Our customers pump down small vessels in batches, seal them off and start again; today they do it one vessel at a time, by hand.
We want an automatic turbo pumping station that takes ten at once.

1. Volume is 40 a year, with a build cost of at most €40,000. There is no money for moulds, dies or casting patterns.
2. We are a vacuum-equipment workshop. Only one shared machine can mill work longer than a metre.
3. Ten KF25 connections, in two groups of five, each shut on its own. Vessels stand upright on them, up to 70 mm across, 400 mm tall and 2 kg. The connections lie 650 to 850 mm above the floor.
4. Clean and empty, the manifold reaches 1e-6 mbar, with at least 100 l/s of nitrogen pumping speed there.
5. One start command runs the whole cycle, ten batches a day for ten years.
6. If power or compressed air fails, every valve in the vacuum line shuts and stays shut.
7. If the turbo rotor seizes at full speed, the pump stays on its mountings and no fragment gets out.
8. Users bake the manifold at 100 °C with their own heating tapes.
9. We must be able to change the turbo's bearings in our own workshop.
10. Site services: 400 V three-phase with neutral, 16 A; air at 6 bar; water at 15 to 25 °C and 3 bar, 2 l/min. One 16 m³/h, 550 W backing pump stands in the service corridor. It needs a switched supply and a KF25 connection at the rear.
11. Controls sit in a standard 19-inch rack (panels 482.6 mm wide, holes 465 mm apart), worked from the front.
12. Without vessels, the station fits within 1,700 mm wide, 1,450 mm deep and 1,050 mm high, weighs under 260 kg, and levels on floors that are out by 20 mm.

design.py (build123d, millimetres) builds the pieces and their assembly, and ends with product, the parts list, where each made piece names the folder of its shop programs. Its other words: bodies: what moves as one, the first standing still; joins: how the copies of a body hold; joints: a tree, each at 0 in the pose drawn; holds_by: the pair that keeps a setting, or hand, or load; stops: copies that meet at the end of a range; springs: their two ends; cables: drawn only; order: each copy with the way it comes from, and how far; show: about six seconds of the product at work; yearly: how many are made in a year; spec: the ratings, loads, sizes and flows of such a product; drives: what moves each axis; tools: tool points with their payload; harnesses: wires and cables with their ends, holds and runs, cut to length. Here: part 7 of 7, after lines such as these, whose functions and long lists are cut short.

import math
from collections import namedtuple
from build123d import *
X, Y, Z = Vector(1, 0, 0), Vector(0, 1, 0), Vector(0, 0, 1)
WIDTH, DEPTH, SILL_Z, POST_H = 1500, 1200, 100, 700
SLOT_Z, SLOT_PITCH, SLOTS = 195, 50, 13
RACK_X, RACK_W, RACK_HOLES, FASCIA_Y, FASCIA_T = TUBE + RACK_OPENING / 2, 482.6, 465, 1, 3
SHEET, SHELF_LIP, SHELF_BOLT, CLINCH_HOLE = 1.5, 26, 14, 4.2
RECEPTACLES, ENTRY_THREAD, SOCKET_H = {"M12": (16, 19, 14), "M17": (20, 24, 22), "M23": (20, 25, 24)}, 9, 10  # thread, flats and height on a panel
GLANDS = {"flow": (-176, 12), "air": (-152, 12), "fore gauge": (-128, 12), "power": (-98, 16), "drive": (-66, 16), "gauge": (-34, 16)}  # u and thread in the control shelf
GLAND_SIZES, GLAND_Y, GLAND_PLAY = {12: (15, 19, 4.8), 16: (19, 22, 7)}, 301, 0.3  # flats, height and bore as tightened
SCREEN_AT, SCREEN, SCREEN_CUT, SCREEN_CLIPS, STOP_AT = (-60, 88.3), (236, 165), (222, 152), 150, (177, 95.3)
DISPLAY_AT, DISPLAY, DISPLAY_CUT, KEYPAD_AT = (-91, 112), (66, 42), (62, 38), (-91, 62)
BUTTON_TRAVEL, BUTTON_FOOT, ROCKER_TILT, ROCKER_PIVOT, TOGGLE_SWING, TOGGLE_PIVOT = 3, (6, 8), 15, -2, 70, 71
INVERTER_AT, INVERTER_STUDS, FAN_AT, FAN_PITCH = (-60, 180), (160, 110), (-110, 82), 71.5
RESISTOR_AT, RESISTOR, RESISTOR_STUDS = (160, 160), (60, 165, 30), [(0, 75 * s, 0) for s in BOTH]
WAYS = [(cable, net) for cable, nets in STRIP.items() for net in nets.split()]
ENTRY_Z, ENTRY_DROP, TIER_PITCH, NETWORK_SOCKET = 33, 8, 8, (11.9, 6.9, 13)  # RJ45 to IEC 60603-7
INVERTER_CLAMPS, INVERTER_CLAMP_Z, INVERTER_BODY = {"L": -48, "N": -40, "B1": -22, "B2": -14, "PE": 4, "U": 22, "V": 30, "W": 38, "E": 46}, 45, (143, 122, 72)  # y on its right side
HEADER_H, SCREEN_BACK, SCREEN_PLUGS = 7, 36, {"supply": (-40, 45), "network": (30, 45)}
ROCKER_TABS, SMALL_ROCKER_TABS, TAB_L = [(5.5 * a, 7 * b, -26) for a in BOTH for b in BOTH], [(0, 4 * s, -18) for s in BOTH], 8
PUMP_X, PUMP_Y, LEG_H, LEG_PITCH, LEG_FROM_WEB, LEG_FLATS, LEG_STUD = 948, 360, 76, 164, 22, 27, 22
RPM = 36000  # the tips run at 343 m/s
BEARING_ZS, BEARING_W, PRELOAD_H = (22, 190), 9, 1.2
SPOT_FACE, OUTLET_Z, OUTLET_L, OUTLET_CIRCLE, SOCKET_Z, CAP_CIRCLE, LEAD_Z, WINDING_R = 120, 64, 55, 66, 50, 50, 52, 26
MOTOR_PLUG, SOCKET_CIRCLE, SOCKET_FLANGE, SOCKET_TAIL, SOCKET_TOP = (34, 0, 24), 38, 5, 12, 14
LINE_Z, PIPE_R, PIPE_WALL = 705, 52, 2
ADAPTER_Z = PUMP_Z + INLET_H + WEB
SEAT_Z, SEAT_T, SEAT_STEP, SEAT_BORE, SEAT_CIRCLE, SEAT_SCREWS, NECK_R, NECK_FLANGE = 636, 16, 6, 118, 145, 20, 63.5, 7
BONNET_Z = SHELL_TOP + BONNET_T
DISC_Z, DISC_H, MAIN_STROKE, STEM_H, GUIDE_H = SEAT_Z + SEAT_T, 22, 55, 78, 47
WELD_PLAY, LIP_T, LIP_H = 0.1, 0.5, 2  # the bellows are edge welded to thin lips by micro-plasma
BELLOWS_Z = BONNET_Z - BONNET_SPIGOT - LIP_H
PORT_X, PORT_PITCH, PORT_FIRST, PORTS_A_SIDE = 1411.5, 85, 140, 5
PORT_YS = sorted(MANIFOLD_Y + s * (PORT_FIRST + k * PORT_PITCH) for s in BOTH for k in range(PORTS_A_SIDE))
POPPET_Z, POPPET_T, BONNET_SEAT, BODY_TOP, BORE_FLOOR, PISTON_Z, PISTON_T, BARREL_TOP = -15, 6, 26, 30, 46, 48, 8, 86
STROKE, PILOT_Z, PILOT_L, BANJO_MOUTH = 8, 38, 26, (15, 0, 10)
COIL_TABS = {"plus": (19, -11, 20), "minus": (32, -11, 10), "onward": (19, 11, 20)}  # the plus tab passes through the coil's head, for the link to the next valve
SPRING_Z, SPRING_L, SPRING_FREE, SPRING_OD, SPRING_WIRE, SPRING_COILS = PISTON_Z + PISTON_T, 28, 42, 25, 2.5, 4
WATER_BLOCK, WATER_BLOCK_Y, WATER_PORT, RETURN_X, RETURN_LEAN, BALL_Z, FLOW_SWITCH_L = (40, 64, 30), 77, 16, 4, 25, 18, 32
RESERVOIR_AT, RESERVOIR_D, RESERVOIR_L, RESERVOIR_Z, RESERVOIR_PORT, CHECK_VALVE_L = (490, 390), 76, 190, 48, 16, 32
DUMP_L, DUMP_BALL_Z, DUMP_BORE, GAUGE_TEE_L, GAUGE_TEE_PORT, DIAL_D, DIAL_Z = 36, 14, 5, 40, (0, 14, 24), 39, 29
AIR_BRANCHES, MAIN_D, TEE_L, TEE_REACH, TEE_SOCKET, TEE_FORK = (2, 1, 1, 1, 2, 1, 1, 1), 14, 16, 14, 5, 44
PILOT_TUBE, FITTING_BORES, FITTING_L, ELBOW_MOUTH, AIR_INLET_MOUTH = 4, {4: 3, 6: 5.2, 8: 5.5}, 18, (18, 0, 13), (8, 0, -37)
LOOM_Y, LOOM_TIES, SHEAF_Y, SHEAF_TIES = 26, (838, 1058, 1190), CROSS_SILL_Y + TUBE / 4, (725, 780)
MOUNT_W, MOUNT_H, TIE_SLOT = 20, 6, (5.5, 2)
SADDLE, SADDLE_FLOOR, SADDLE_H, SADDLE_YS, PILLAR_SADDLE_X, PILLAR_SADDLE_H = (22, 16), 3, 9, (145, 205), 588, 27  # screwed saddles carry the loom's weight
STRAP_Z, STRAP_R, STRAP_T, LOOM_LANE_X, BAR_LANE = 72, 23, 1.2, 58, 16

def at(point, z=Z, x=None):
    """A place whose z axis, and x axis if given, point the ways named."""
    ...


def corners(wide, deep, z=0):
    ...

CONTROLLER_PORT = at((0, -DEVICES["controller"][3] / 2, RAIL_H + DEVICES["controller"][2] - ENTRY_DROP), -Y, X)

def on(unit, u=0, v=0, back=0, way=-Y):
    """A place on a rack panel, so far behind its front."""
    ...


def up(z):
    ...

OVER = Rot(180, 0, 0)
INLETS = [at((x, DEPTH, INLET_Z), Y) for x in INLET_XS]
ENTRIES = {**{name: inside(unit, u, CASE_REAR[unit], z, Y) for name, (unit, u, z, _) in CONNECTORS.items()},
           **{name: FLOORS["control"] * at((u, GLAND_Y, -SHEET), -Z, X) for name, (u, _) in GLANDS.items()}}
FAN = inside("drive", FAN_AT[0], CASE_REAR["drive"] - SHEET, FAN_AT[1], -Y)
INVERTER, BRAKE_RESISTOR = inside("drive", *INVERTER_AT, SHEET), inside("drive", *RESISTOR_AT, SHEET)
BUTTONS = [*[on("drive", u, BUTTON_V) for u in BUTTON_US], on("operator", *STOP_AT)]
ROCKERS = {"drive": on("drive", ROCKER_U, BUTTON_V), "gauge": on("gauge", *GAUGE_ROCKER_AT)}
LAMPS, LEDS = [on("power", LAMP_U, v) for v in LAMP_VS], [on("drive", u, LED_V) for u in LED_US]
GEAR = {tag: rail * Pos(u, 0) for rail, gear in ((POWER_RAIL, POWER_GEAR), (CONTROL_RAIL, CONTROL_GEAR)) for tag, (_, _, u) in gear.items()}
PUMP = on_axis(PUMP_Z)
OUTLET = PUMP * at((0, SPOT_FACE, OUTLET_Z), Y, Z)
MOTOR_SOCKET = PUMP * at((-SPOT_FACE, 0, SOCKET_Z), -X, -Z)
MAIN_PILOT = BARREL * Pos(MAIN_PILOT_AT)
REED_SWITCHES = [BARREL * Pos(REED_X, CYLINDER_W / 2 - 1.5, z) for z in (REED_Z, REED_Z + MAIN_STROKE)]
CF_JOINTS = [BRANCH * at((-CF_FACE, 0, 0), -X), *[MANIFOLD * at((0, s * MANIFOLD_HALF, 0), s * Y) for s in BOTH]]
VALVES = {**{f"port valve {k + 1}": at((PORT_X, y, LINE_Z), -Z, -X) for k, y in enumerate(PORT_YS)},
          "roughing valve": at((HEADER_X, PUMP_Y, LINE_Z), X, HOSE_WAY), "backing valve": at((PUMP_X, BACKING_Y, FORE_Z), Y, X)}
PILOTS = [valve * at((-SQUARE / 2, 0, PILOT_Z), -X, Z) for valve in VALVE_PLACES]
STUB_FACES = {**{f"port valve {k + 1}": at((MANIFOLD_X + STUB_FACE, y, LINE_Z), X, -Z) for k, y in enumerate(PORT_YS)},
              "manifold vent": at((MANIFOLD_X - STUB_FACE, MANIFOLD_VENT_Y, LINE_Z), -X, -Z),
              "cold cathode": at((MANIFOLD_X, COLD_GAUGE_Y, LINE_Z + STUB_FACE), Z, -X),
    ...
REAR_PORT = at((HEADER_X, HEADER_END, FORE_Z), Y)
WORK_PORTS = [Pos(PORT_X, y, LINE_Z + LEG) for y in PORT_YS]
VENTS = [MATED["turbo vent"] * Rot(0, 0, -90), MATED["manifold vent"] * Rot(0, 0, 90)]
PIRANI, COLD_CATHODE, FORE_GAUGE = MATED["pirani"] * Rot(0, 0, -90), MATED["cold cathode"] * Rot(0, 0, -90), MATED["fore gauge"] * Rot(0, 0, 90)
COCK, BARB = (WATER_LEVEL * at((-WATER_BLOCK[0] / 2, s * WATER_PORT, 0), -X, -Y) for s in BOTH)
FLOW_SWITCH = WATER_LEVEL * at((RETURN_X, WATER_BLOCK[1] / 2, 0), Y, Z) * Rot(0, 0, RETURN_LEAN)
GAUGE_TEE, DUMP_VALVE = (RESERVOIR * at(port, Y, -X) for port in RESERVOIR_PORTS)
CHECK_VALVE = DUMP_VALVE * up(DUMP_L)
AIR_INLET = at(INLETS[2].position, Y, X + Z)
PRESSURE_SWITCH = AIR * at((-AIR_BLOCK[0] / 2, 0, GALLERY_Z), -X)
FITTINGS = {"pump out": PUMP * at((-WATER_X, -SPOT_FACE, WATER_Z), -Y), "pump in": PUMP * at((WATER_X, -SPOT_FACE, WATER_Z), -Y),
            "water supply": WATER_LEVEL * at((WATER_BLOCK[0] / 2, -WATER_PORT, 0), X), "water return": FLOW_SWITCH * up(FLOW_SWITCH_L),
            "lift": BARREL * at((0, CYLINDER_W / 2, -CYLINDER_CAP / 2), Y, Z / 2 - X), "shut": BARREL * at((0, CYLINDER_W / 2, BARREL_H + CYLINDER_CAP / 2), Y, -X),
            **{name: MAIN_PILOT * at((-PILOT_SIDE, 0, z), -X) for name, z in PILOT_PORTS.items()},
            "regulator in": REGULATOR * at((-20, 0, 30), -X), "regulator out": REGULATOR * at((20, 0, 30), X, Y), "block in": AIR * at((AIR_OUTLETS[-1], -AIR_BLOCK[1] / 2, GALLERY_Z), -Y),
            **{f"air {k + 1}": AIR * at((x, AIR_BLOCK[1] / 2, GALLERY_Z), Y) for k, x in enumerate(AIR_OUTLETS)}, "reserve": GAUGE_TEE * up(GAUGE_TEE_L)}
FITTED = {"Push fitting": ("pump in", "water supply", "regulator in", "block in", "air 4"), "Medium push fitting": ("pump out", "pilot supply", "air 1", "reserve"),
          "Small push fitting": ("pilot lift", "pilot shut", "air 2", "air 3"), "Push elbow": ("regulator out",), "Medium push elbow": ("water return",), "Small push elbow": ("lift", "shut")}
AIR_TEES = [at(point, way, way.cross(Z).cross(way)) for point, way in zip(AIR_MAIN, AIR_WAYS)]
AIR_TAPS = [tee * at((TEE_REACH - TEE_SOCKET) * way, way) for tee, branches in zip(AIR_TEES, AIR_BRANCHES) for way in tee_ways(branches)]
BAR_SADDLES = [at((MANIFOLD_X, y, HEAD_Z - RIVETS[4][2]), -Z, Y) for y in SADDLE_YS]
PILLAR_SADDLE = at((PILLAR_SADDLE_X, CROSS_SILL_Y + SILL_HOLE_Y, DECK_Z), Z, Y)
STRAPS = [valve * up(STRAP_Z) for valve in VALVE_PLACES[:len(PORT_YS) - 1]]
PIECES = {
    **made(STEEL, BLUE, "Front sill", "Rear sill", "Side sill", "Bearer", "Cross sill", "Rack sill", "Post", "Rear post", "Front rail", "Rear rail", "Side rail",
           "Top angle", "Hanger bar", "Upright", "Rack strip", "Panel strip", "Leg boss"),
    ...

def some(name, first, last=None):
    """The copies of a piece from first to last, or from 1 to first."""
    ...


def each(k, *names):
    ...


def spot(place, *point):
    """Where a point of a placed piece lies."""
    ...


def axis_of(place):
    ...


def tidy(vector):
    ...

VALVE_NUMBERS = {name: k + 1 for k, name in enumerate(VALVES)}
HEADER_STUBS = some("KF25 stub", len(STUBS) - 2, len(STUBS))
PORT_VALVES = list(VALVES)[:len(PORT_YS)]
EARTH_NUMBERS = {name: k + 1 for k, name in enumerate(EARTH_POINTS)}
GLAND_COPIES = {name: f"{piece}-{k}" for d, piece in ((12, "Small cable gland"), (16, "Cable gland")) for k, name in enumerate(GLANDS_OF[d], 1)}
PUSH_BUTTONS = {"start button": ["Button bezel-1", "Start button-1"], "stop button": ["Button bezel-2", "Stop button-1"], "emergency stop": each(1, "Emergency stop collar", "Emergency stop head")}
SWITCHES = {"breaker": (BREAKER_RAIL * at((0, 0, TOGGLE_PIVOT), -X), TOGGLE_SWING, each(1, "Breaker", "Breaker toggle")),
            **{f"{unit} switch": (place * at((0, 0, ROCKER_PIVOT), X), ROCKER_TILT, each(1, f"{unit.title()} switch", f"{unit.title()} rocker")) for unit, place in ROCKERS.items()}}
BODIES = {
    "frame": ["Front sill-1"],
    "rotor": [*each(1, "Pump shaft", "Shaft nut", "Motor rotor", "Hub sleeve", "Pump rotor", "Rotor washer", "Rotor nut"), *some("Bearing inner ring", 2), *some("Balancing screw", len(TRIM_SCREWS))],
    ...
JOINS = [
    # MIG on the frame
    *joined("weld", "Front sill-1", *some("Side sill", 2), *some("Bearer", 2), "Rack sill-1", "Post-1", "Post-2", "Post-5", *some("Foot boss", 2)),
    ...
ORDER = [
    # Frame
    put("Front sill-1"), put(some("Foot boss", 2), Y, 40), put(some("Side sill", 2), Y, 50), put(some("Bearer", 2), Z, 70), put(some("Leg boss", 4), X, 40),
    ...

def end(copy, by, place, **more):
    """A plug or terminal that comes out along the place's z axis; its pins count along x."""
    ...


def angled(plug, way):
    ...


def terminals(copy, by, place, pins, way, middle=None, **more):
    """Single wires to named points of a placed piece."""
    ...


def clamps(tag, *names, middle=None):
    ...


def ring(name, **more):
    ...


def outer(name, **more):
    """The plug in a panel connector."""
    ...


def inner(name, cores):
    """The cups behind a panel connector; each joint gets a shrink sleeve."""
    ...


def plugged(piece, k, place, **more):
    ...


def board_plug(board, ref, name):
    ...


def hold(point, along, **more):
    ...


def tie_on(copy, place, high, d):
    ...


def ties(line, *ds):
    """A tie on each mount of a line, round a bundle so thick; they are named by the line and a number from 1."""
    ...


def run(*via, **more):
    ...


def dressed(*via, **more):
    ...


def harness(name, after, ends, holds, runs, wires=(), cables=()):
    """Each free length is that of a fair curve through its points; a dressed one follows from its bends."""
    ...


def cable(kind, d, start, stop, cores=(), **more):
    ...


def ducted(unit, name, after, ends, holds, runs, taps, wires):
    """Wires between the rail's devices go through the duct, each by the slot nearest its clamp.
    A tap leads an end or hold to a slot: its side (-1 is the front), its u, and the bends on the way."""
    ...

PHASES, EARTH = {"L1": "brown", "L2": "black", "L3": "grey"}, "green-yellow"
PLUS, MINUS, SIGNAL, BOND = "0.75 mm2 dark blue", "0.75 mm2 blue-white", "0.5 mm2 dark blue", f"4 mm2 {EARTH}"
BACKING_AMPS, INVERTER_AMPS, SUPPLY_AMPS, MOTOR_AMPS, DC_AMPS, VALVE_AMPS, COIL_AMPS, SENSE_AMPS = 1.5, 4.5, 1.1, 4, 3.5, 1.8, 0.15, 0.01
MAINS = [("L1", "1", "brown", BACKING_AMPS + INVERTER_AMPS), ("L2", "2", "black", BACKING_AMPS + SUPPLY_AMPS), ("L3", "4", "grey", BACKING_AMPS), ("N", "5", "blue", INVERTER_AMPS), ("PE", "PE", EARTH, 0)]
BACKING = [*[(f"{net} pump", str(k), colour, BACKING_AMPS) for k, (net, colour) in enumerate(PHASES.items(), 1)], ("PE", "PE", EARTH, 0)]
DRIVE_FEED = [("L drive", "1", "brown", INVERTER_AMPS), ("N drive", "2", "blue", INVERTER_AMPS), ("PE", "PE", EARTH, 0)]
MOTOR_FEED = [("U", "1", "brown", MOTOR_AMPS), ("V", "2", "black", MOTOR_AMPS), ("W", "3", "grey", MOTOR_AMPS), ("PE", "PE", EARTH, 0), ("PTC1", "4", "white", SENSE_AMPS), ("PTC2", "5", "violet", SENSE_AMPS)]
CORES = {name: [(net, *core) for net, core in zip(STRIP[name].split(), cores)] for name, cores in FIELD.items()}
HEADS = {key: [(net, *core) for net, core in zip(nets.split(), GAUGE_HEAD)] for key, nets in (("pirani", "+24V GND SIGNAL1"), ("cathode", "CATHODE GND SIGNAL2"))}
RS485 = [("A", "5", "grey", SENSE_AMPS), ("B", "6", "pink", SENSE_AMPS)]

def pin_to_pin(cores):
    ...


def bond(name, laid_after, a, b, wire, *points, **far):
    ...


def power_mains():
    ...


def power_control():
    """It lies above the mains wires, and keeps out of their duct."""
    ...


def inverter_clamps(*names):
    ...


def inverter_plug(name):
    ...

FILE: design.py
def drive_power():
    ends = {"inlet": inner("Drive inlet connector", DRIVE_FEED), "outlet": inner("Drive outlet connector", MOTOR_FEED), "thermistor": inverter_plug("thermistor"),
            "switch": terminals("Drive switch-1", "spade 6.3", ROCKERS["drive"], dict(zip(("1", "1a", "2", "2a"), ROCKER_TABS)), -Z),
            "line": inverter_clamps("L", "N"), "brake": inverter_clamps("B1", "B2"), "earth": inverter_clamps("PE"), "motor": inverter_clamps(*"UVWE"),
            "resistor": end("Brake resistor-1", "lead", BRAKE_RESISTOR * at((-RESISTOR[0] / 2, 0, RESISTOR[2] / 2), -X, Y)),
            **{name: ring(name) for name in ("drive case", "inverter bond", "drive fascia bond", "drive fascia")}}
    holds = {**ties("drive mains", 6.2, 8), "at inlet": hold((335, 280, 454), Y), "at line": hold((355, 122, 420), Y), "at outlet": hold((395, 280, 454), Y)}
    runs = [dressed("inlet", "at inlet", (335, 266, 454), (355, 240, 420), "drive mains 1", "at line", "drive mains 2", (355, 80, 420), (403, 68, 454), "switch"),
            dressed("at inlet", (335, 266, 454), (335, 266, 488), (335, 296, 498), "drive case"), dressed("at line", (355, 136, 420), (355, 136, 455.5), "line"),
            dressed("drive fascia bond", (370, 296, 495), (362, 262, 470), (355, 240, 420), "drive mains 1"),
            dressed("drive mains 2", (355, 50, 420), (445, 40, 420), (445, 11, 470), "drive fascia"),
            dressed("earth", (315, 184, 455.5), (315, 184, 498), (300, 296, 498), "inverter bond"), dressed("resistor", (385, 160, 425.5), (335, 162, 455.5), "brake"),
            dressed("motor", (350, 214, 455.5), (395, 255, 454), "at outlet", "outlet"), dressed("thermistor", (280, 220, 515), (395, 266, 515), (395, 266, 454), "at outlet", cover="twisted")]
    wires = [*[(net, f"inlet.{pin}", f"switch.{pin}", f"1.5 mm2 {colour}", amps) for net, pin, colour, amps in DRIVE_FEED[:2]],
             *[(f"{net} on", f"switch.{pin}a", f"line.{net[0]}", f"1.5 mm2 {colour}", amps) for net, pin, colour, amps in DRIVE_FEED[:2]],
             *[("PE", a, b, f"1.5 mm2 {EARTH}") for a, b in (("inlet.PE", "drive case.1"), ("earth.PE", "inverter bond.1"), ("drive fascia bond.1", "drive fascia.1"))],
             *[(f"B{k}", f"resistor.{k}", f"brake.B{k}", "1 mm2 white silicone", 1) for k in (1, 2)],
             *[(net, f"motor.{net[-1]}", f"outlet.{pin}", f"1 mm2 {colour}", amps) for net, pin, colour, amps in MOTOR_FEED[:4]],
             *[(net, f"thermistor.{net[-1]}", f"outlet.{pin}", f"0.34 mm2 {colour} 600 V", amps) for net, pin, colour, amps in MOTOR_FEED[4:]]]
    return harness("Drive unit power", "Fascia nut-6", ends, holds, runs, wires)


def drive_signals():
    ends = {**{name: inverter_plug(name) for name in ("remote", "fan", "display", "lamps", "buttons")}, "control": inner("Drive control connector", CORES["drive"] + RS485),
            "fan motor": end("Fan-1", "lead", FAN * Pos(28, 32, 25)), "meter": end("Speed display-1", "lead", on("drive", *DISPLAY_AT, 24, Y)),
            "keypad": end("Keypad-1", "lead", on("drive", *KEYPAD_AT, 0, Y)),
            "keys": end("Inverter-1", "FFC 6", on("drive", *KEYPAD_AT, INVERTER_AT[1] - INVERTER_BODY[1] / 2 - FASCIA_Y)),
            **{f"lamp {k}": end(f"Status lamp-{k}", "lead", lamp * OVER * up(18)) for k, lamp in enumerate(LEDS, 1)},
            **{key: terminals(f"Contact block-{k + 1}", "ferrule", BUTTONS[k], {a: (-8, 0, -48), b: (8, 0, -48)}, -Z) for k, (key, a, b) in enumerate((("start", "13", "14"), ("stop", "11", "12")))}}
    holds = {**ties("drive panel", 5.6), "at lamp 2": hold((331, 40, 517), X), "at lamp 1": hold((279, 40, 517), X), "at start": hold((276, 75, 454), X)}
    runs = [dressed("control", (240, 265, 454), (235, 265, 520), (235, 220, 520), "remote", cover="twisted"), dressed("fan motor", (203, 255, 523), (175, 210, 523), "fan", cover="twisted"),
            dressed("meter", (194, 140, 511), "display", cover="twisted"), run("keypad", (194, 60, 450), "keys"),
            dressed("lamp 3", (393, 40, 517), "at lamp 2", "at lamp 1", (265, 40, 517), (265, 105, 491), "drive panel 1", (265, 145, 491), (243, 155, 512), (243, 175, 512), "lamps"),
            dressed("lamp 2", (341, 40, 517), "at lamp 2"), dressed("lamp 1", (289, 40, 517), "at lamp 1"), dressed("start", (285, 75, 454), "at start"),
            dressed("stop", (344, 75, 454), "at start", (265, 75, 454), (265, 105, 491), "drive panel 1", (265, 145, 491), (277, 155, 512), (277, 175, 512), "buttons")]
    wires = [*[(net, f"control.{pin}", f"remote.{k}", f"0.25 mm2 {colour}", amps) for k, (net, pin, colour, amps) in enumerate(CORES["drive"] + RS485, 1)],
             *[(f"FAN{sign}", f"fan motor.{k}", f"fan.{k}", f"0.25 mm2 {colour}", 0.1) for k, sign, colour in ((1, "+", "red"), (2, "-", "black"))],
             *[(f"METER {net}", f"meter.{k}", f"display.{k}", f"0.25 mm2 {colour}", 0.05) for k, (net, colour) in enumerate(zip("+-AB", ("red", "black", "grey", "pink")), 1)],
             *[(f"LAMP{k}{sign}", f"lamp {k}.{pin}", f"lamps.{2 * k - 2 + pin}", f"0.25 mm2 {colour}", SENSE_AMPS) for k in (1, 2, 3) for pin, sign, colour in ((1, "+", "red"), (2, "-", "black"))],
             *[(net, clamp, f"buttons.{pin}", "0.34 mm2 dark blue", SENSE_AMPS) for net, clamp, pin in (("24VU", "start.13", 1), ("START", "start.14", 2), ("24VU", "stop.11", 4), ("HALT", "stop.12", 5))]]
    return harness("Drive unit signals", "Fascia nut-6", ends, holds, runs, wires, [{"kind": "FFC 6-way 0.5 pitch", "from": "keypad", "to": "keys"}])


# Gauge unit

def gauge_unit():
    plugs = {ref: board_plug("Gauge", ref, name) for ref, name in (("J1", "supply"), ("J3", "cold cathode"), ("J2", "pirani"), ("J4", "controller"))}
    ends = {**plugs, "control": inner("Gauge control connector", CORES["gauge"]), "pirani": inner("Pirani connector", HEADS["pirani"]), "cathode": inner("Cold cathode connector", HEADS["cathode"]),
            "switch": terminals("Gauge switch-1", "spade 4.8", ROCKERS["gauge"], dict(zip(("1", "1a"), SMALL_ROCKER_TABS)), -Z)}
    corner = ends["switch"].start + 25 * Y
    holds = {**ties("gauge unit", 6.2, 6.2), **{f"at {ref}": hold((plug.start.X - 9, corner.Y, corner.Z), X) for ref, plug in plugs.items()}}
    runs = [dressed("switch", corner, *[f"at {ref}" for ref in plugs], (230, corner.Y, corner.Z), (230, 90, 593), "gauge unit 1", "gauge unit 2"),
            *[dressed(ref, *[(plug.start.X, corner.Y, z) for z in (plug.start.Z, corner.Z)], f"at {ref}") for ref, plug in plugs.items()],
            *[dressed(key, ends[key].start - 20 * Y, (230, 190, 593), "gauge unit 2") for key in ("control", "pirani", "cathode")]]
    far = [("", "switch.1"), (">GND", "J1.1"), (">OUT1", "J4.3"), (">OUT2", "J4.2"), (">GND", "J4.1")]
    wires = [*[(net + onward, f"control.{pin}", to, f"0.34 mm2 {colour}", amps) for (net, pin, colour, amps), (onward, to) in zip(CORES["gauge"], far)],
             *[(net, f"{key}.{pin}", f"{ref}.{3 - k}", f"0.34 mm2 {colour}", amps) for key, ref in (("pirani", "J2"), ("cathode", "J3")) for k, (net, pin, colour, amps) in enumerate(HEADS[key])],
             ("SWITCH", "switch.1a", "J1.2", "0.34 mm2 brown", 0.3)]
    return harness("Gauge unit", "Fascia nut-9", ends, holds, runs, wires)


# Control shelf

SHELF_WIRED, PANEL_ON, FRAME_WIRED = "Duct nut-8", "Rack screw-16", f"Tie strap-{len(STRAPS)}"
SCREEN_REAR = on("operator", *SCREEN_AT) * up(-SCREEN_BACK)


def control_shelf():
    """Wired on the bench. The loops to the operator panel let it be drawn out with its wires on."""
    fronts = {net: iter([f"X2.{k}f" for k, (_, other) in enumerate(WAYS, 1) if other == net]) for _, net in WAYS}

    def from_strip(net, to, wire, amps=SENSE_AMPS):
        return net, next(fronts[net.split(">")[0]]), to, wire, amps

    ends = {**{ref: board_plug("Valve", ref, name) for ref, name in (("J1", "supply"), ("J2", "inputs 1"), ("J4", "inputs 2"))},
            "screen": end("Touch screen-1", "pluggable 5.08 3", SCREEN_REAR * at((*SCREEN_PLUGS["supply"], -HEADER_H), -Z, X), after=PANEL_ON),
            "stop": terminals("Contact block-3", "ferrule", BUTTONS[2], dict(zip(("11", "12", "21", "22"), corners(16, 18, -48))), -Z, after=PANEL_ON)}
    taps = {"J1": (-1, 0, (285, 120, 754)), "J4": (-1, 20, (311, 120, 756), (305, 136, 750)), "J2": (-1, 100, (385, 120, 756), (385, 136, 750)),
            "screen": (-1, -100, (185, 80, 799), (185, 90, 835), (185, 122, 835), (185, 122, 742)), "stop": (-1, 180, (462, 80, 761), (465, 90, 810), (465, 122, 810), (465, 122, 742))}
    wires = [*[from_strip("24V", to, PLUS, amps) for to, amps in (("stop.11", VALVE_AMPS), ("stop.21", 0.3), ("F2.2r", 0.9), ("A1.L", 0.3), ("A2.L", 0.05), ("screen.1", 0.25))],
             *[from_strip("0V", to, MINUS, amps) for to, amps in (("screen.2", 0.25), ("A1.M", 0.3), ("A1.1M", 0.05), ("A1.2M", 0.05), ("A2.M", 0.05))],
             from_strip("0V>GND", "J1.1", MINUS, VALVE_AMPS), *[from_strip("PE", to, f"0.75 mm2 {EARTH}", 0) for to in ("screen.3", "A1.FE")],
             from_strip("24VS", "F2.1f", SIGNAL, 0.1), from_strip("24VU", "F2.2f", SIGNAL, 0.8),
             ("STOP", "stop.12", "J1.2", PLUS, VALVE_AMPS), ("ENABLE", "stop.22", "A1.2L", PLUS, 0.3), ("ENABLE", "A1.2Lb", "A1.I0", PLUS, SENSE_AMPS),
             *[from_strip(net, f"A1.I{k}", SIGNAL) for k, net in enumerate(("SHUT", "OPEN", "FLOW", "AIR", "TRIP", "READY"), 1)],
             *[from_strip(net, f"A1.{clamp}", "0.5 mm2 white") for net, clamp in (("FORE", "AI0"), ("ROUGH", "AI1"), ("HIGH", "AI2"), ("AGND", "AM"))],
             from_strip("K1", "A1.Q0", PLUS, COIL_AMPS), from_strip("K2", "A1.Q1", PLUS, COIL_AMPS), from_strip("RUN", "A1.Q3", SIGNAL),
             *[(f"IN{k + 1}", f"A2.Q{k + 1}", f"J{2 + k // 8 * 2}.{k % 8 + 1}", SIGNAL, SENSE_AMPS) for k in range(16)]]
    return ducted("control", "Control shelf", SHELF_WIRED, ends, {}, [], taps, wires)


def screen_network():
    ends = {"screen": end("Touch screen-1", "RJ45", SCREEN_REAR * at((*SCREEN_PLUGS["network"], 0), -Z, X)), "controller": end("Controller-1", "RJ45", GEAR["A1"] * CONTROLLER_PORT)}
    return harness("Screen network", PANEL_ON, ends, {}, [run("screen", (293, 117, 823), "controller")], cables=[cable("Cat6 slim patch cable", 4, "screen", "controller")])


def rear_clamps(name):
    return [f"{k}r" for k, (owner, _) in enumerate(WAYS, 1) if owner == name]


def through_gland(name, mm2):
    """A cable's jacket ends above its gland, which takes its screen, and its cores go on to the terminal strip: ends, holds, runs and wires."""
    jacket, strip, gland = f"{name} jacket", f"X2 {name}", f"{name} gland"
    ends = {jacket: hold(spot(ENTRIES[name], 0, 0, -ENTRY_THREAD - 5), Z, by="strip"), strip: clamps("X2", *rear_clamps(name))}
    holds = {gland: hold(spot(ENTRIES[name], 0, 0, GLAND_SIZES[GLANDS[name][1]][1] / 2), Z, by=GLAND_COPIES[name])}
    runs = [run(gland, jacket), dressed(jacket, spot(ENTRIES[name], 0, 0, -SHEET - ENTRY_Z), ends[strip].start + 15 * Y, strip)]
    return ends, holds, runs, [(net, f"{jacket}.{pin}", f"{strip}.{clamp}", f"{mm2} mm2 {colour}", amps) for (net, pin, colour, amps), clamp in zip(CORES[name], rear_clamps(name))]


# Cables behind the rack

CONTROL_CABLE_D = GLAND_SIZES[16][2]


def power_control_cable():
    ends, holds, runs, wires = through_gland("power", 0.75)
    runs.append(run("power gland", (180, 320, 610), (140, 375, 460), "long shelf 2", (120, 560, 390), (115, 625, 305), "plug"))
    return harness("Power control cable", FRAME_WIRED, {**ends, "plug": outer("Power control connector")}, holds | ties("long shelf", 0, CONTROL_CABLE_D), runs, wires,
                   [cable("6x0.75 cable", CONTROL_CABLE_D, "plug", "power jacket", pin_to_pin(CORES["power"]))])


def drive_control_cable():
    ends, holds, runs, wires = through_gland("drive", 0.25)
    runs += [run("drive gland", (222, 325, 620), (232, 392, 545), (240, 402, 482), "plug"), dressed("drive jacket", (219, 301, 779), (288, 285, 779), "A1", cover="twisted")]
    wires += [(net, f"drive jacket.{pin}", f"A1.{net}", f"0.25 mm2 {colour}", amps) for net, pin, colour, amps in RS485]
    return harness("Drive control cable", FRAME_WIRED, {**ends, "plug": outer("Drive control connector"), "A1": clamps("A1", "A", "B")}, holds, runs, wires,
                   [cable("8x0.25 screened twisted pair cable", CONTROL_CABLE_D, "plug", "drive jacket", pin_to_pin(CORES["drive"] + RS485))])


def gauge_control_cable():
    ends, holds, runs, wires = through_gland("gauge", 0.5)
    return harness("Gauge control cable", FRAME_WIRED, {**ends, "plug": angled(outer("Gauge control connector"), -X)}, holds, [*runs, run("gauge gland", (276, 290, 631), "plug")], wires,
                   [cable("5x0.5 screened cable", CONTROL_CABLE_D, "plug", "gauge jacket", pin_to_pin(CORES["gauge"]))])


def drive_feed():
    return harness("Drive feed", FRAME_WIRED, {"power": outer("Drive feed connector"), "drive": outer("Drive inlet connector")}, {},
                   [run("power", (403, 610, 280), (392, 615, 345), (370, 555, 410), (345, 460, 448), "drive")], cables=[cable("3x1.5 cable", 7.1, "power", "drive", pin_to_pin(DRIVE_FEED))])


def mains_cable():
    """It comes potted in the inlet; its plug goes on once it is through the panel and the nut."""
    potted = INLETS[0] * OVER * up(30)
    ends = {"inlet": end("Power connector-1", "mould", Pos(0, 0, -3) * potted), "earth": end("Power connector-1", "lead", Pos(0, 0, 7) * potted),
            "plug": outer("Mains connector", fitted_in_place=True), "stud": ring("inlet")}
    runs = [run("plug", (310, 660, 240), (480, 755, 180), (760, 790, 147), "mains 1", "mains 2", (790, 1030, 150), (640, 1070, 215), "inlet"),
            run("earth", (605, 1125, 282), (700, 1105, 250), (800, 1087, 178), "stud")]
    return harness("Mains cable", FRAME_WIRED, ends, ties("mains", 10.6, 10.6), runs, [("PE", "earth.1", "stud.1", BOND)],
                   [cable("5x2.5 cable", 10.6, "inlet", "plug", [(net, net, *core) for net, *core in MAINS])])


def backing_cable():
    ends = {"socket": end("Backing pump socket-1", "mould", INLETS[1] * OVER * up(30)), "plug": outer("Backing pump connector", fitted_in_place=True)}
    runs = [run("plug", (375, 640, 232), (520, 725, 160), (765, 785, 119), "backing pump 1", "backing pump 2", (800, 1045, 122), (680, 1092, 195), "socket")]
    return harness("Backing pump cable", FRAME_WIRED, ends, ties("backing pump", 8, 8), runs, cables=[cable("4x1.5 cable", 8, "plug", "socket", pin_to_pin(BACKING))])


# Turbo motor

def motor_leads():
    """Long enough to be soldered to the connector outside the base; the slack lies on its floor, far under the rotor"""
    ends = {"stator": end("Motor stator-1", "lead", PUMP * at((-WINDING_R, 0, LEAD_Z), -X, Y)), "connector": end("Motor connector-1", "solder", MOTOR_SOCKET * OVER * up(SOCKET_TAIL), pitch=2.2)}
    wires = [(net, f"stator.{pin}", f"connector.{pin}", f"{0.75 if amps == MOTOR_AMPS else 0.25} mm2 {colour} PTFE", amps) for net, pin, colour, amps in MOTOR_FEED if net != "PE"]
    return harness("Motor leads", "Housing screw-4", ends, {}, [run("stator", (900, 358, 288), (892, 335, 286), (878, 322, 284), (870, 342, 285), (856, 359, 286), "connector")], wires)


def motor_cable():
    """Its screen is clamped in the shells of both plugs."""
    ends = {"drive": outer("Drive outlet connector"), "motor": end("Motor connector-1", "M17 7", MOTOR_SOCKET * at(MOTOR_PLUG, X, Y), drawn="Motor plug-1")}
    runs = [run("drive", (412, 430, 450), (460, 456, 430), "long shelf 3", (568, 432, 380), (605, 408, 280), (672, 388, 218), (750, 366, 200), (792, 361, 220), "motor")]
    return harness("Motor cable", "Motor plug-1", ends, ties("long shelf", 0, 0, 8.1), runs, cables=[cable("6x0.75 screened cable", 8.1, "drive", "motor", pin_to_pin(MOTOR_FEED))])


# Valve loom

def coil_tabs(k, *names):
    return terminals(f"Pilot coil-{k}", "spade 4.8", PILOTS[k - 1], {name: COIL_TABS[name] for name in names}, math.copysign(1, COIL_TABS[names[0]][1]) * Y)


def valve_loom():
    """Made on a board with all its plugs, and tied in from the valve board outward. Silicone bears the heat of a baked manifold."""
    ports, wrap, reeds = range(1, len(PORT_YS) + 1), "grey tape", ("shut switch", "open switch")
    ends = {"J3": board_plug("Valve", "J3", "coils 1"), "J5": board_plug("Valve", "J5", "coils 2"), "X2": clamps("X2", *rear_clamps(reeds[0]), *rear_clamps(reeds[1])),
            "port 1": coil_tabs(1, "plus", "minus"), **{f"port {k}": coil_tabs(k, "minus") for k in ports[1:]},
            "roughing": coil_tabs(11, "plus", "minus"), "backing": coil_tabs(12, "plus", "minus"), "main": angled(plugged("Main pilot coil", 1, MAIN_PILOT), -Y),
            "turbo vent": angled(plugged("Vent coil", 1, VENTS[0]), -Z), "manifold vent": plugged("Vent coil", 2, VENTS[1]),
            **{name: angled(plugged("Reed switch", k + 1, REED_SWITCHES[k], keyed="marker sleeves"), -X) for k, name in enumerate(reeds)}}
    bundles = [4, *[2.8 * math.sqrt(len(ports) - k) for k in ports[1:-1]]]
    straps = {f"strap {k}": tie_on(f"Tie strap-{k}", place * at((STRAP_R, 0, 0), X, Y), MOUNT_H, d) for k, (place, d) in enumerate(zip(STRAPS, bundles), 1)}
    gaps = {k: Vector(straps[f"strap {max(k - 1, 1)}"].start.X, PORT_YS[k - 1] - PORT_PITCH / 2, LINE_Z - STRAP_Z) for k in ports}
    holds = {**ties("shelf", 17, 17, 17), **ties("long shelf", 18), **ties("front rail", 17, 16, 14), **ties("backing pilot", 5, 5, 5), **ties("manifold vent", 5, 5), **ties("switches", 8, 8), **straps,
             "sill": tie_on("High tie saddle-1", PILLAR_SADDLE, PILLAR_SADDLE_H, 17), **{f"bar {k}": tie_on(f"Tie saddle-{k}", BAR_SADDLES[k - 1], SADDLE_H, d) for k, d in ((1, 15), (2, 10))},
             "rear upright": hold((552.5, 306, SLOT_Z + 2 * SLOT_PITCH), 3 * Z - 2 * Y, tie="Upright-4"), "front upright": hold((551.5, 139, SLOT_Z + 9 * SLOT_PITCH), 6 * Z + X - Y, tie="Upright-3"),
             "at board": hold((252, 76, 770), X + Z / 3), "at reeds": hold((60, 345, 720), Y - Z / 4), "at backing": hold((565, 495, 232), Vector(3, -5, -2.5)), "at ports": hold((1356, gaps[2].Y, 675), Z),
             **{f"at port {k}": hold(gaps[k] - 10 * Y, Y) for k in ports[2:-1]}}

    def to_coil(k):
        tab = ends[f"port {k}"].start
        return (tab.X, gaps[k].Y, tab.Z), f"port {k}"

    runs = [run("J3", (368, 64, 770), (310, 72, 781), "at board"), run("J5", (294, 65, 771), "at board"),
            run("at board", (194, 79, 728), "shelf 1", (85, 105, 723), "shelf 2", "shelf 3", "at reeds", (85, 398, 660), (115, 410, 520), (155, 424, 442), "long shelf 1", (275, 495, 414), (370, 576, 319), (490, 555, 275),
                "at backing", "sill", (580, 354, 204), "rear upright", (548, 207, 460), "front upright", (585, 115, 760), (640, 80, 824), (725, 38, 841),
                "front rail 1", "front rail 2", "front rail 3", (1251, 54, 843), "bar 1", cover=wrap),
            run("at reeds", (85, 310, 738), (103, 278, 742), "X2"),
            run("at backing", (625, 440, 195), (700, 412, 172), "backing pilot 1", (805, 425, 166), (830, 480, 150), "backing pilot 2", "backing pilot 3", (835, 800, 190), (860, 880, 335), (890, 895, 362), "backing"),
            run("front rail 1", (872, 52, 836), (880, 150, 820), "main"),
            run("front rail 2", (1092, 56, 836), (1060, 200, 815), (1023, 300, 804), "switches 1", (999, 411, 805), "switches 2", cover="ties"),
            run("switches 2", (922, 432, 808), (912, 431, 830), (925, 429, 853), reeds[0]), run("switches 2", (915, 435, 810), (902, 436, 855), (922, 430, 904), reeds[1]),
            run("bar 1", (1255, 182, 826), (1205, 215, 760), (1215, 225, 650), (1290, 230, 615), (1326, 230, 519), (1318, 230, 431), (1260, 225, 368), (1179, 210, 335), (1120, 195, 365), (1108, 186, 430), "turbo vent"),
            run("bar 1", "bar 2", (1255, 240, 830), (1205, 258, 780), (1176, 282, 728), "roughing"),
            run("bar 2", (1260, 255, 850), "manifold vent 1", "manifold vent 2", (1235, 490, 844), (1175, 600, 780), (1156, 680, 714), "manifold vent"),
            run("bar 1", (1295, 178, 826), (1335, 180, 780), "at ports", cover="sleeve"),
            dressed("at ports", (1356, gaps[2].Y, 650), (1380, 170, gaps[2].Z), "strap 1", gaps[1], *to_coil(1)), dressed("at ports", (1356, gaps[2].Y, 655), *to_coil(2)),
            dressed("at ports", (1356, gaps[2].Y, 650), (1378, 205, gaps[2].Z), *[key for k in ports[1:-2] for key in (f"strap {k}", f"at port {k + 1}")], f"strap {ports[-2]}", gaps[ports[-1]], *to_coil(ports[-1])),
            *[dressed(f"at port {k}", gaps[k], *to_coil(k)) for k in ports[2:-1]]]
    wires = [("+24V", "J3.1", "port 1.plus", "0.75 mm2 red silicone", 0.85),
             *[(f"OUT{k}", f"J{3 if k <= 8 else 5}.{2 * ((k - 1) % 8 + 1)}", f"port {k}.minus", "0.75 mm2 black silicone", 0.085) for k in ports]]
    coils = [("roughing", "plus", "minus", 0.085), ("backing", "plus", "minus", 0.085), ("main", "4", "3", 0.125), ("turbo vent", "4", "3", 0.33), ("manifold vent", "4", "3", 0.33)]
    cables = [*[cable("2x0.5 silicone cable", 5, "J5", key, [("+24V", str(2 * k - 1), plus, "brown", amps), (f"OUT{8 + k}", str(2 * k), minus, "blue", amps)])
                for k, (key, plus, minus, amps) in enumerate(coils, 3)],
              *[cable("2x0.25 cable", 4.2, "X2", name, [(net, clamp, *core) for (net, *core), clamp in zip(CORES[name], rear_clamps(name))]) for name in reeds]]
    return harness("Valve loom", FRAME_WIRED, ends, holds, runs, wires, cables)


def port_links():
    """The red wire goes on from each port's coil to the next."""
    links = range(1, len(PORT_YS))
    ends = {**{f"from {k}": coil_tabs(k, "onward") for k in links}, **{f"to {k + 1}": coil_tabs(k + 1, "plus") for k in links}}
    return harness("Port links", FRAME_WIRED, ends, {}, [run(f"from {k}", (1461, (PORT_YS[k - 1] + PORT_YS[k]) / 2, 654), f"to {k + 1}") for k in links],
                   [("+24V", f"from {k}.onward", f"to {k + 1}.plus", "0.75 mm2 red silicone", round(0.085 * (len(PORT_YS) - k), 2)) for k in links])


# Gauges and switches

def sensor_harness():
    """Its rack ends go up through both grommets, one plug at a time."""
    ends = {"flow switch": angled(plugged("Flow switch", 1, FLOW_SWITCH), -FLOW_SWITCH.x_axis.direction), "air switch": plugged("Pressure switch", 1, PRESSURE_SWITCH), "fore head": plugged("Pirani head", 2, FORE_GAUGE),
            "pirani head": plugged("Pirani head", 1, PIRANI, keyed="A-coded"), "cathode head": plugged("Cold cathode head", 1, COLD_CATHODE, keyed="B-coded"),
            "pirani": angled(outer("Pirani connector", keyed="A-coded"), -X), "cathode": angled(outer("Cold cathode connector", keyed="B-coded"), -X)}
    holds = {**ties("upright", 12.7, 12.7), **ties("under rack", *[12.7] * 3), **ties("sheaf", 12, 12), **ties("bearer", 12, 10, 10, 10), **ties("gauges", *[9.6] * 5),
             **ties("flow", *[4.6] * 3), **ties("air", *[4.6] * 3), "at flow": hold((505, SHEAF_Y, 171), X), "wrap": hold((640, SHEAF_Y, 171), X)}
    runs = [run("flow gland", (92, 299, 638), (57, 294, 585), "upright 1"), run("air gland", (112, 303, 632), (62, 297, 582), "upright 1"),
            run("fore gauge gland", (132, 307, 628), (66, 300, 580), "upright 1"), run("pirani", (72, 282, 590), "upright 1"), run("cathode", (88, 278, 622), (55, 288, 570), "upright 1"),
            run("upright 1", (57, 292, 420), "upright 2", cover="ties"), dressed("upright 2", (52, 292, 290), (61, 292, 245), (61, 292, 168), (135, 388, 172), "under rack 1", cover="ties"),
            run("under rack 1", "under rack 2", "under rack 3", "at flow", "wrap", cover="ties"),
            run("at flow", (548, 362, 169), (555, 300, 167), "flow 1", (562, 120, 166), (592, 44, 167), "flow 2", "flow 3", (805, 48, 162), (820, 90, 150), (820, 124, 162), "flow switch"),
            run("wrap", "sheaf 1", "sheaf 2", (823, 408, 178), (838, 480, 180), (848, 545, 177), "bearer 1", cover="grey tape"),
            run("bearer 1", (860, 650, 205), (838, 662, 330), (848, 660, 394), "fore head"), run("bearer 1", "bearer 2", "bearer 3", "bearer 4"),
            run("bearer 4", (850, 1020, 192), (795, 1140, 215), (781, 1183, 248), "air 1", "air 2", "air 3", (788, 1184, 552), "air switch"),
            run("bearer 4", (900, 1040, 172), (1040, 1142, 172), "gauges 1", (1310, 1188, 173), (1378, 1188, 188), "gauges 2", "gauges 3",
                (1415, 1150, 690), (1335, 1110, 795), (1296, 1050, 842), "gauges 4", "gauges 5", cover="ties"),
            run("gauges 5", "cathode head"), run("gauges 5", (1258, 730, 848), (1215, 600, 846), (1195, 502, 847), "pirani head")]
    wires, cables = [], []
    for name, head, kind, d, mm2 in (("flow", "flow switch", "2x0.34 cable", 4.6, 0.34), ("air", "air switch", "2x0.34 cable", 4.6, 0.34), ("fore gauge", "fore head", "3x0.25 screened cable", 4.8, 0.25)):
        more_ends, more_holds, more_runs, more_wires = through_gland(name, mm2)
        ends, holds, runs, wires = ends | more_ends, holds | more_holds, runs + more_runs, wires + more_wires
        cables.append(cable(kind, d, head, f"{name} jacket", pin_to_pin(CORES[name])))
    cables += [cable("3x0.25 screened cable", 4.8, key, f"{key} head", pin_to_pin(cores)) for key, cores in HEADS.items()]
    return harness("Sensor harness", FRAME_WIRED, ends, holds, runs, wires, cables)

# Air and water tubes

TEE_COPIES = ["Air main end-1", *some("Air tee", 3), "Double air tee-1", *some("Air tee", 4, 5), "Reducing air tee-1"]
TUBES = {4: "4x2.5", 6: "6x4", 8: "8x5.5"}


def pushed(name):
    piece = next(piece for piece, names in FITTED.items() if name in names)
    seat = at(ELBOW_MOUTH, X) * up(4 - ELBOW_MOUTH[0]) if "elbow" in piece else up(FITTING_L - 14)
    return end(f"{piece}-{FITTED[piece].index(name) + 1}", "fitting", FITTINGS[name] * seat)


def pilot_elbow(k):
    return end(f"Pilot elbow-{k}", "fitting", PILOTS[k - 1] * up(PILOT_L) * at(BANJO_MOUTH, X))


def main_socket(k, side):
    return end(TEE_COPIES[k], "fitting", AIR_TEES[k] * at(side * (TEE_L / 2 - TEE_SOCKET) * Z, side * Z))


def hoses(name, after, holds, lines):
    """Each line has a colour, a diameter, its two ends and its way between them."""
    ends = {f"{key} {side}": station for key, (_, _, a, *_, b) in lines.items() for side, station in (("in", a), ("out", b))}
    return harness(name, after, ends, holds, [run(f"{key} in", *via, f"{key} out") for key, (_, _, _, *via, _) in lines.items()],
                   cables=[cable(f"{colour} PU hose {TUBES[d]}", d, f"{key} in", f"{key} out") for key, (colour, d, *_) in lines.items()])


def air_lines():
    taps = [end(copy, "fitting", place) for copy, place in zip([copy for copy, count in zip(TEE_COPIES, AIR_BRANCHES) for _ in range(count)], AIR_TAPS)]
    lines = {"supply": (8, end("Air inlet-1", "fitting", AIR_INLET * at((4, 0, AIR_INLET_MOUTH[2]), X)), pushed("regulator in")),
             "regulated": (8, pushed("regulator out"), pushed("block in")),
             "feed": (8, pushed("air 4"), (980, 1160, 670), "air main 1", (1085, 1128, 700), (1171, 1113, 662), (1269, 1163, 563), (1316, 1151, 534), main_socket(-1, 1)),
             **{f"port {k}": (PILOT_TUBE, branch, pilot_elbow(k)) for k, branch in enumerate(taps, 1)},
             "roughing": (PILOT_TUBE, pushed("air 3"), (975, 1130, 665), (1060, 980, 700), "roughing air 1", (1135, 700, 680), (1200, 560, 615), (1212, 470, 615), (1214, 390, 700), (1206, 345, 756), pilot_elbow(11)),
             "backing": (PILOT_TUBE, pushed("air 2"), (920, 1116, 670), (898, 1039, 598), (890, 960, 336), pilot_elbow(12)),
             "reservoir": (6, pushed("air 1"), (890, 1184, 636), "reservoir feed 1", "reservoir feed 2", "reservoir feed 3", (528, 1168, 622), end("Check valve-1", "fitting", CHECK_VALVE * up(CHECK_VALVE_L - 14))),
             "reserve": (6, pushed("reserve"), (490, 1135, 700), (535, 1080, 830), "reserve 1", "reserve 2", (575, 765, 848), (700, 580, 852), (815, 400, 878), (848, 325, 892), pushed("pilot supply")),
             "lift": (PILOT_TUBE, pushed("pilot lift"), (856, 330, 908), (852, 385, 882), (885, 410, 855), pushed("lift")),
             "shut": (PILOT_TUBE, pushed("pilot shut"), (856, 330, 941), (856, 385, 938), (890, 410, 937), pushed("shut"))}
    holds = {**ties("air main", 8), **ties("roughing air", PILOT_TUBE), **ties("reservoir feed", 6, 6, 6), **ties("reserve", 6, 6)}
    return hoses("Air lines", TEE_COPIES[-1], holds, {key: ("white", *line) for key, line in lines.items()})


HARNESSES = [
    motor_leads(), bond("Pump bond", "Pump earth screw-1", "bearer", "pump", BOND, (935, 520, 200)),
    hoses("Water lines", "Water block screw-2", {}, {"supply": ("white", 8, pushed("water supply"), (959, 76, 187), (994, 119, 214), pushed("pump in")),
                                                    "return": ("black", 6, pushed("pump out"), pushed("water return"))}),
    control_shelf(),
    power_mains(), power_control(),
    bond("Power cover bond", "Fascia nut-3", "power cover bond", "power cover", f"2.5 mm2 {EARTH} flex", (240, 465, 300), (310, 440, 315), (340, 385, 345), (280, 338, 360)),
    drive_power(), drive_signals(),
    bond("Drive cover bond", "Fascia nut-6", "drive cover bond", "drive cover", f"1.5 mm2 {EARTH} flex", (272, 280, 516), (330, 235, 540), (385, 180, 548), (330, 135, 557)),
    gauge_unit(), screen_network(),
    sensor_harness(), valve_loom(), port_links(), power_control_cable(), drive_control_cable(), gauge_control_cable(), drive_feed(), mains_cable(), backing_cable(),
    bond("Frame bond", "Fascia nut-3", "frame bond", "frame", BOND, (442, 500, 285), (485, 503, 215), (540, 470, 174), after="Rack screw-4"),
    bond("Rear panel bond", f"Earth stud nut-{EARTH_NUMBERS['rear panel']}", "rear panel", "rear panel bond", BOND, (610, 1184, 210), (720, 1140, 178), after=FRAME_WIRED),
    motor_cable(), air_lines(),
]

# The air main carries its own tees, and hangs free under the port valves
CABLES = [{"d": MAIN_D, "finish": "#dcdde4 plastic", "through": [["frame", tidy(main_socket(i, side).start), tidy(-axis_of(AIR_TEES[i]))] for i, side in ((k, -1), (k - 1, 1))]}
          for k in range(1, len(AIR_TEES))]

OPEN, SHUT = dict.fromkeys(PORT_VALVES, STROKE), dict.fromkeys(PORT_VALVES, 0)

product = {
    "name": "Automatic turbo pumping station",
    "yearly": 40,
    "pieces": PIECES,
    "bodies": BODIES,
    "joins": JOINS,
    "joints": [
        {"name": "turbo", "type": "hinge", "on": "frame", "moves": "rotor", "at": tidy(spot(PUMP, 0, 0, BEARING_ZS[1])), "axis": [0, 0, 1]},
        {"name": "main valve", "type": "slide", "on": "frame", "moves": "main disc", "at": [PUMP_X, PUMP_Y, BONNET_Z - GUIDE_H], "axis": [0, 0, 1], "range": [0, MAIN_STROKE]},
        *[{"name": name, "type": "slide", "on": "frame", "moves": f"{name} poppet", "at": tidy(spot(place, 0, 0, PILOT_Z)), "axis": tidy(axis_of(place)), "range": [0, STROKE]}
          for name, place in VALVES.items()],
        {"name": "water cock", "type": "hinge", "on": "frame", "moves": "cock handle", "at": tidy(spot(COCK, 0, 0, BALL_Z)), "axis": [0, 0, 1], "range": [0, 90],
         "holds_by": ["Water cock-1", "Cock handle-1"]},
        {"name": "dump valve", "type": "hinge", "on": "frame", "moves": "dump lever", "at": tidy(spot(DUMP_VALVE, 0, 0, DUMP_BALL_Z)), "axis": [0, 1, 0], "range": [0, 90],
         "holds_by": ["Dump valve-1", "Dump lever-1"]},
        # Start and stop spring back inside their units, and only the emergency stop latches
        *[{"name": name, "type": "slide", "on": "frame", "moves": f"{name} head", "at": tidy(spot(place, 0, 0, BUTTON_FOOT[1])), "axis": [0, 1, 0], "range": [0, BUTTON_TRAVEL], "holds_by": pair}
          for (name, pair), place in zip(PUSH_BUTTONS.items(), BUTTONS)],
        *[{"name": name, "type": "hinge", "on": "frame", "moves": f"{name} lever", "at": tidy(pivot.position), "axis": tidy(axis_of(pivot)), "range": [0, swing], "holds_by": pair}
          for name, (pivot, swing, pair) in SWITCHES.items()],
    ],
    "stops": [
        {"joint": "main valve", "at": 0, "between": ["Main disc-1", "Valve seat-1"]},
        {"joint": "main valve", "at": MAIN_STROKE, "between": ["Cylinder rod-1", "Cylinder rear cap-1"]},
        *[{"joint": name, "at": 0, "between": each(k, "Poppet", "Valve body")} for name, k in VALVE_NUMBERS.items()],
        *[{"joint": name, "at": STROKE, "between": each(k, "Valve piston", "Valve cap")} for name, k in VALVE_NUMBERS.items()],
        *[{"joint": name, "at": travel, "between": pair} for name, pair in PUSH_BUTTONS.items() for travel in (0, BUTTON_TRAVEL)],
        *[{"joint": name, "at": angle, "between": pair} for name, (_, swing, pair) in SWITCHES.items() for angle in (0, swing)],
    ],
    "springs": [
        {"copy": "Main bellows-1", "from": ["frame", [PUMP_X, PUMP_Y, BELLOWS_Z]], "to": ["main disc", [PUMP_X, PUMP_Y, DISC_Z + DISC_H]]},
        *[{"copy": f"{piece}-{k}", "from": ["frame", tidy(spot(VALVES[name], 0, 0, fixed))], "to": [f"{name} poppet", tidy(spot(VALVES[name], 0, 0, moving))]}
          for name, k in VALVE_NUMBERS.items() for piece, fixed, moving in (("Valve spring", SPRING_Z + SPRING_L, SPRING_Z), ("Valve bellows", BONNET_SEAT - LIP_H, POPPET_Z + POPPET_T))],
    ],
    # Cylinders are rated at 5 bar and peak at 7; the motor gives 600 W at 36000 rpm
    "drives": [
        {"joint": "turbo", "by": ["Motor stator-1", "Motor rotor-1"], "rated": 0.16, "peak": 0.3, "speed": RPM * 6, "brake": False},
        {"joint": "main valve", "by": ["Cylinder barrel-1", "Cylinder rod-1"], "rated": 1400, "peak": 1960, "speed": 40, "brake": False},
        *[{"joint": name, "by": each(k, "Valve cylinder", "Valve piston"), "rated": 480, "peak": 675, "speed": 40, "brake": False} for name, k in VALVE_NUMBERS.items()],
    ],
    "tools": [{"on": body, "at": tidy(port.position), "payload_kg": 2} for body, port in zip(some("Valve body", len(PORT_YS)), WORK_PORTS)],
    "harnesses": HARNESSES,
    "cables": CABLES,
    "order": ORDER,
    "show": [
        {"move": {name: swing for name, (_, swing, _) in SWITCHES.items()}, "seconds": 0.5},
        {"move": {"start button": BUTTON_TRAVEL, "backing valve": STROKE}, "seconds": 0.3},
        {"move": {"start button": 0, "turbo": 360}, "seconds": 0.7},
        {"move": {"backing valve": 0, "roughing valve": STROKE, **OPEN, "turbo": 1080}, "seconds": 1, "steady": True},
        {"move": {"roughing valve": 0, "backing valve": STROKE, "turbo": 1440}, "seconds": 0.5, "steady": True},
        {"move": {"main valve": MAIN_STROKE, "turbo": 2520}, "seconds": 1.5, "steady": True},
        {"move": {"turbo": 2880}, "seconds": 0.5, "steady": True},
        {"move": {**SHUT, "main valve": 0, "stop button": BUTTON_TRAVEL, "turbo": 3960}, "seconds": 1.5, "steady": True},
        {"move": {"stop button": 0, "backing valve": 0, "water cock": 90, "turbo": 4140}, "seconds": 0.5},
    ],
    "spec": {
        "grams": 230000,  # an estimate, dry and without the backing pump, which stands apart
        "size": [WIDTH, None, 952],
        "volts": 400, "watts": 1500, "rpm": RPM, "mbar": 5e-7, "bake_c": 120, "bar": 7, "hot": {"Motor stator-1": 70},  # bake_c is what the manifold's seals bear under the user's own heating tapes; bar is the air supply
        "vacuum": [*each(1, "Pump base", "Pump casing", "Inlet adapter", "Valve shell", "Short duct", "Manifold tube", "Foreline tube", "Header tube"), *some("Valve body", len(VALVES))],
        "flows": [
            {"of": "air", "bar": 1, "in": tidy(spot(WORK_PORTS[0], 0, 0, -10)), "out": tidy(spot(STUB_FACES["port valve 1"], 0, 0, -10)), "open": {"port valve 1": STROKE}, "shut": {"port valve 1": 0}, "bore": 6},
            {"of": "air", "bar": 1, "in": tidy(CF_JOINTS[0].position), "out": [PUMP_X, PUMP_Y, SEAT_Z - 20], "open": {"main valve": MAIN_STROKE}, "shut": {"main valve": 0}, "bore": 30},
            {"of": "water", "bar": 3, "in": tidy(spot(FITTINGS["pump in"], 0, 0, 10)), "out": tidy(spot(FITTINGS["pump out"], 0, 0, 10)), "bore": 5},
        ],
        "mates": [
            *[[body, "KF25 flange", tidy(port.position), [0, 0, 1]] for body, port in zip(some("Valve body", len(PORT_YS)), WORK_PORTS)],
            [HEADER_STUBS[2], "KF25 flange", tidy(REAR_PORT.position), [0, 1, 0]],
            ["Pump outlet-1", "KF40 flange", tidy(spot(OUTLET, 0, 0, OUTLET_L)), [0, 1, 0]],
            ["Inlet adapter-1", "ISO-F160 flange", [PUMP_X, PUMP_Y, ADAPTER_Z], [0, 0, -1]],
            ["CF flange-3", "CF100 flange", tidy(CF_JOINTS[2].position), [0, -1, 0]],
        ],
    },
}
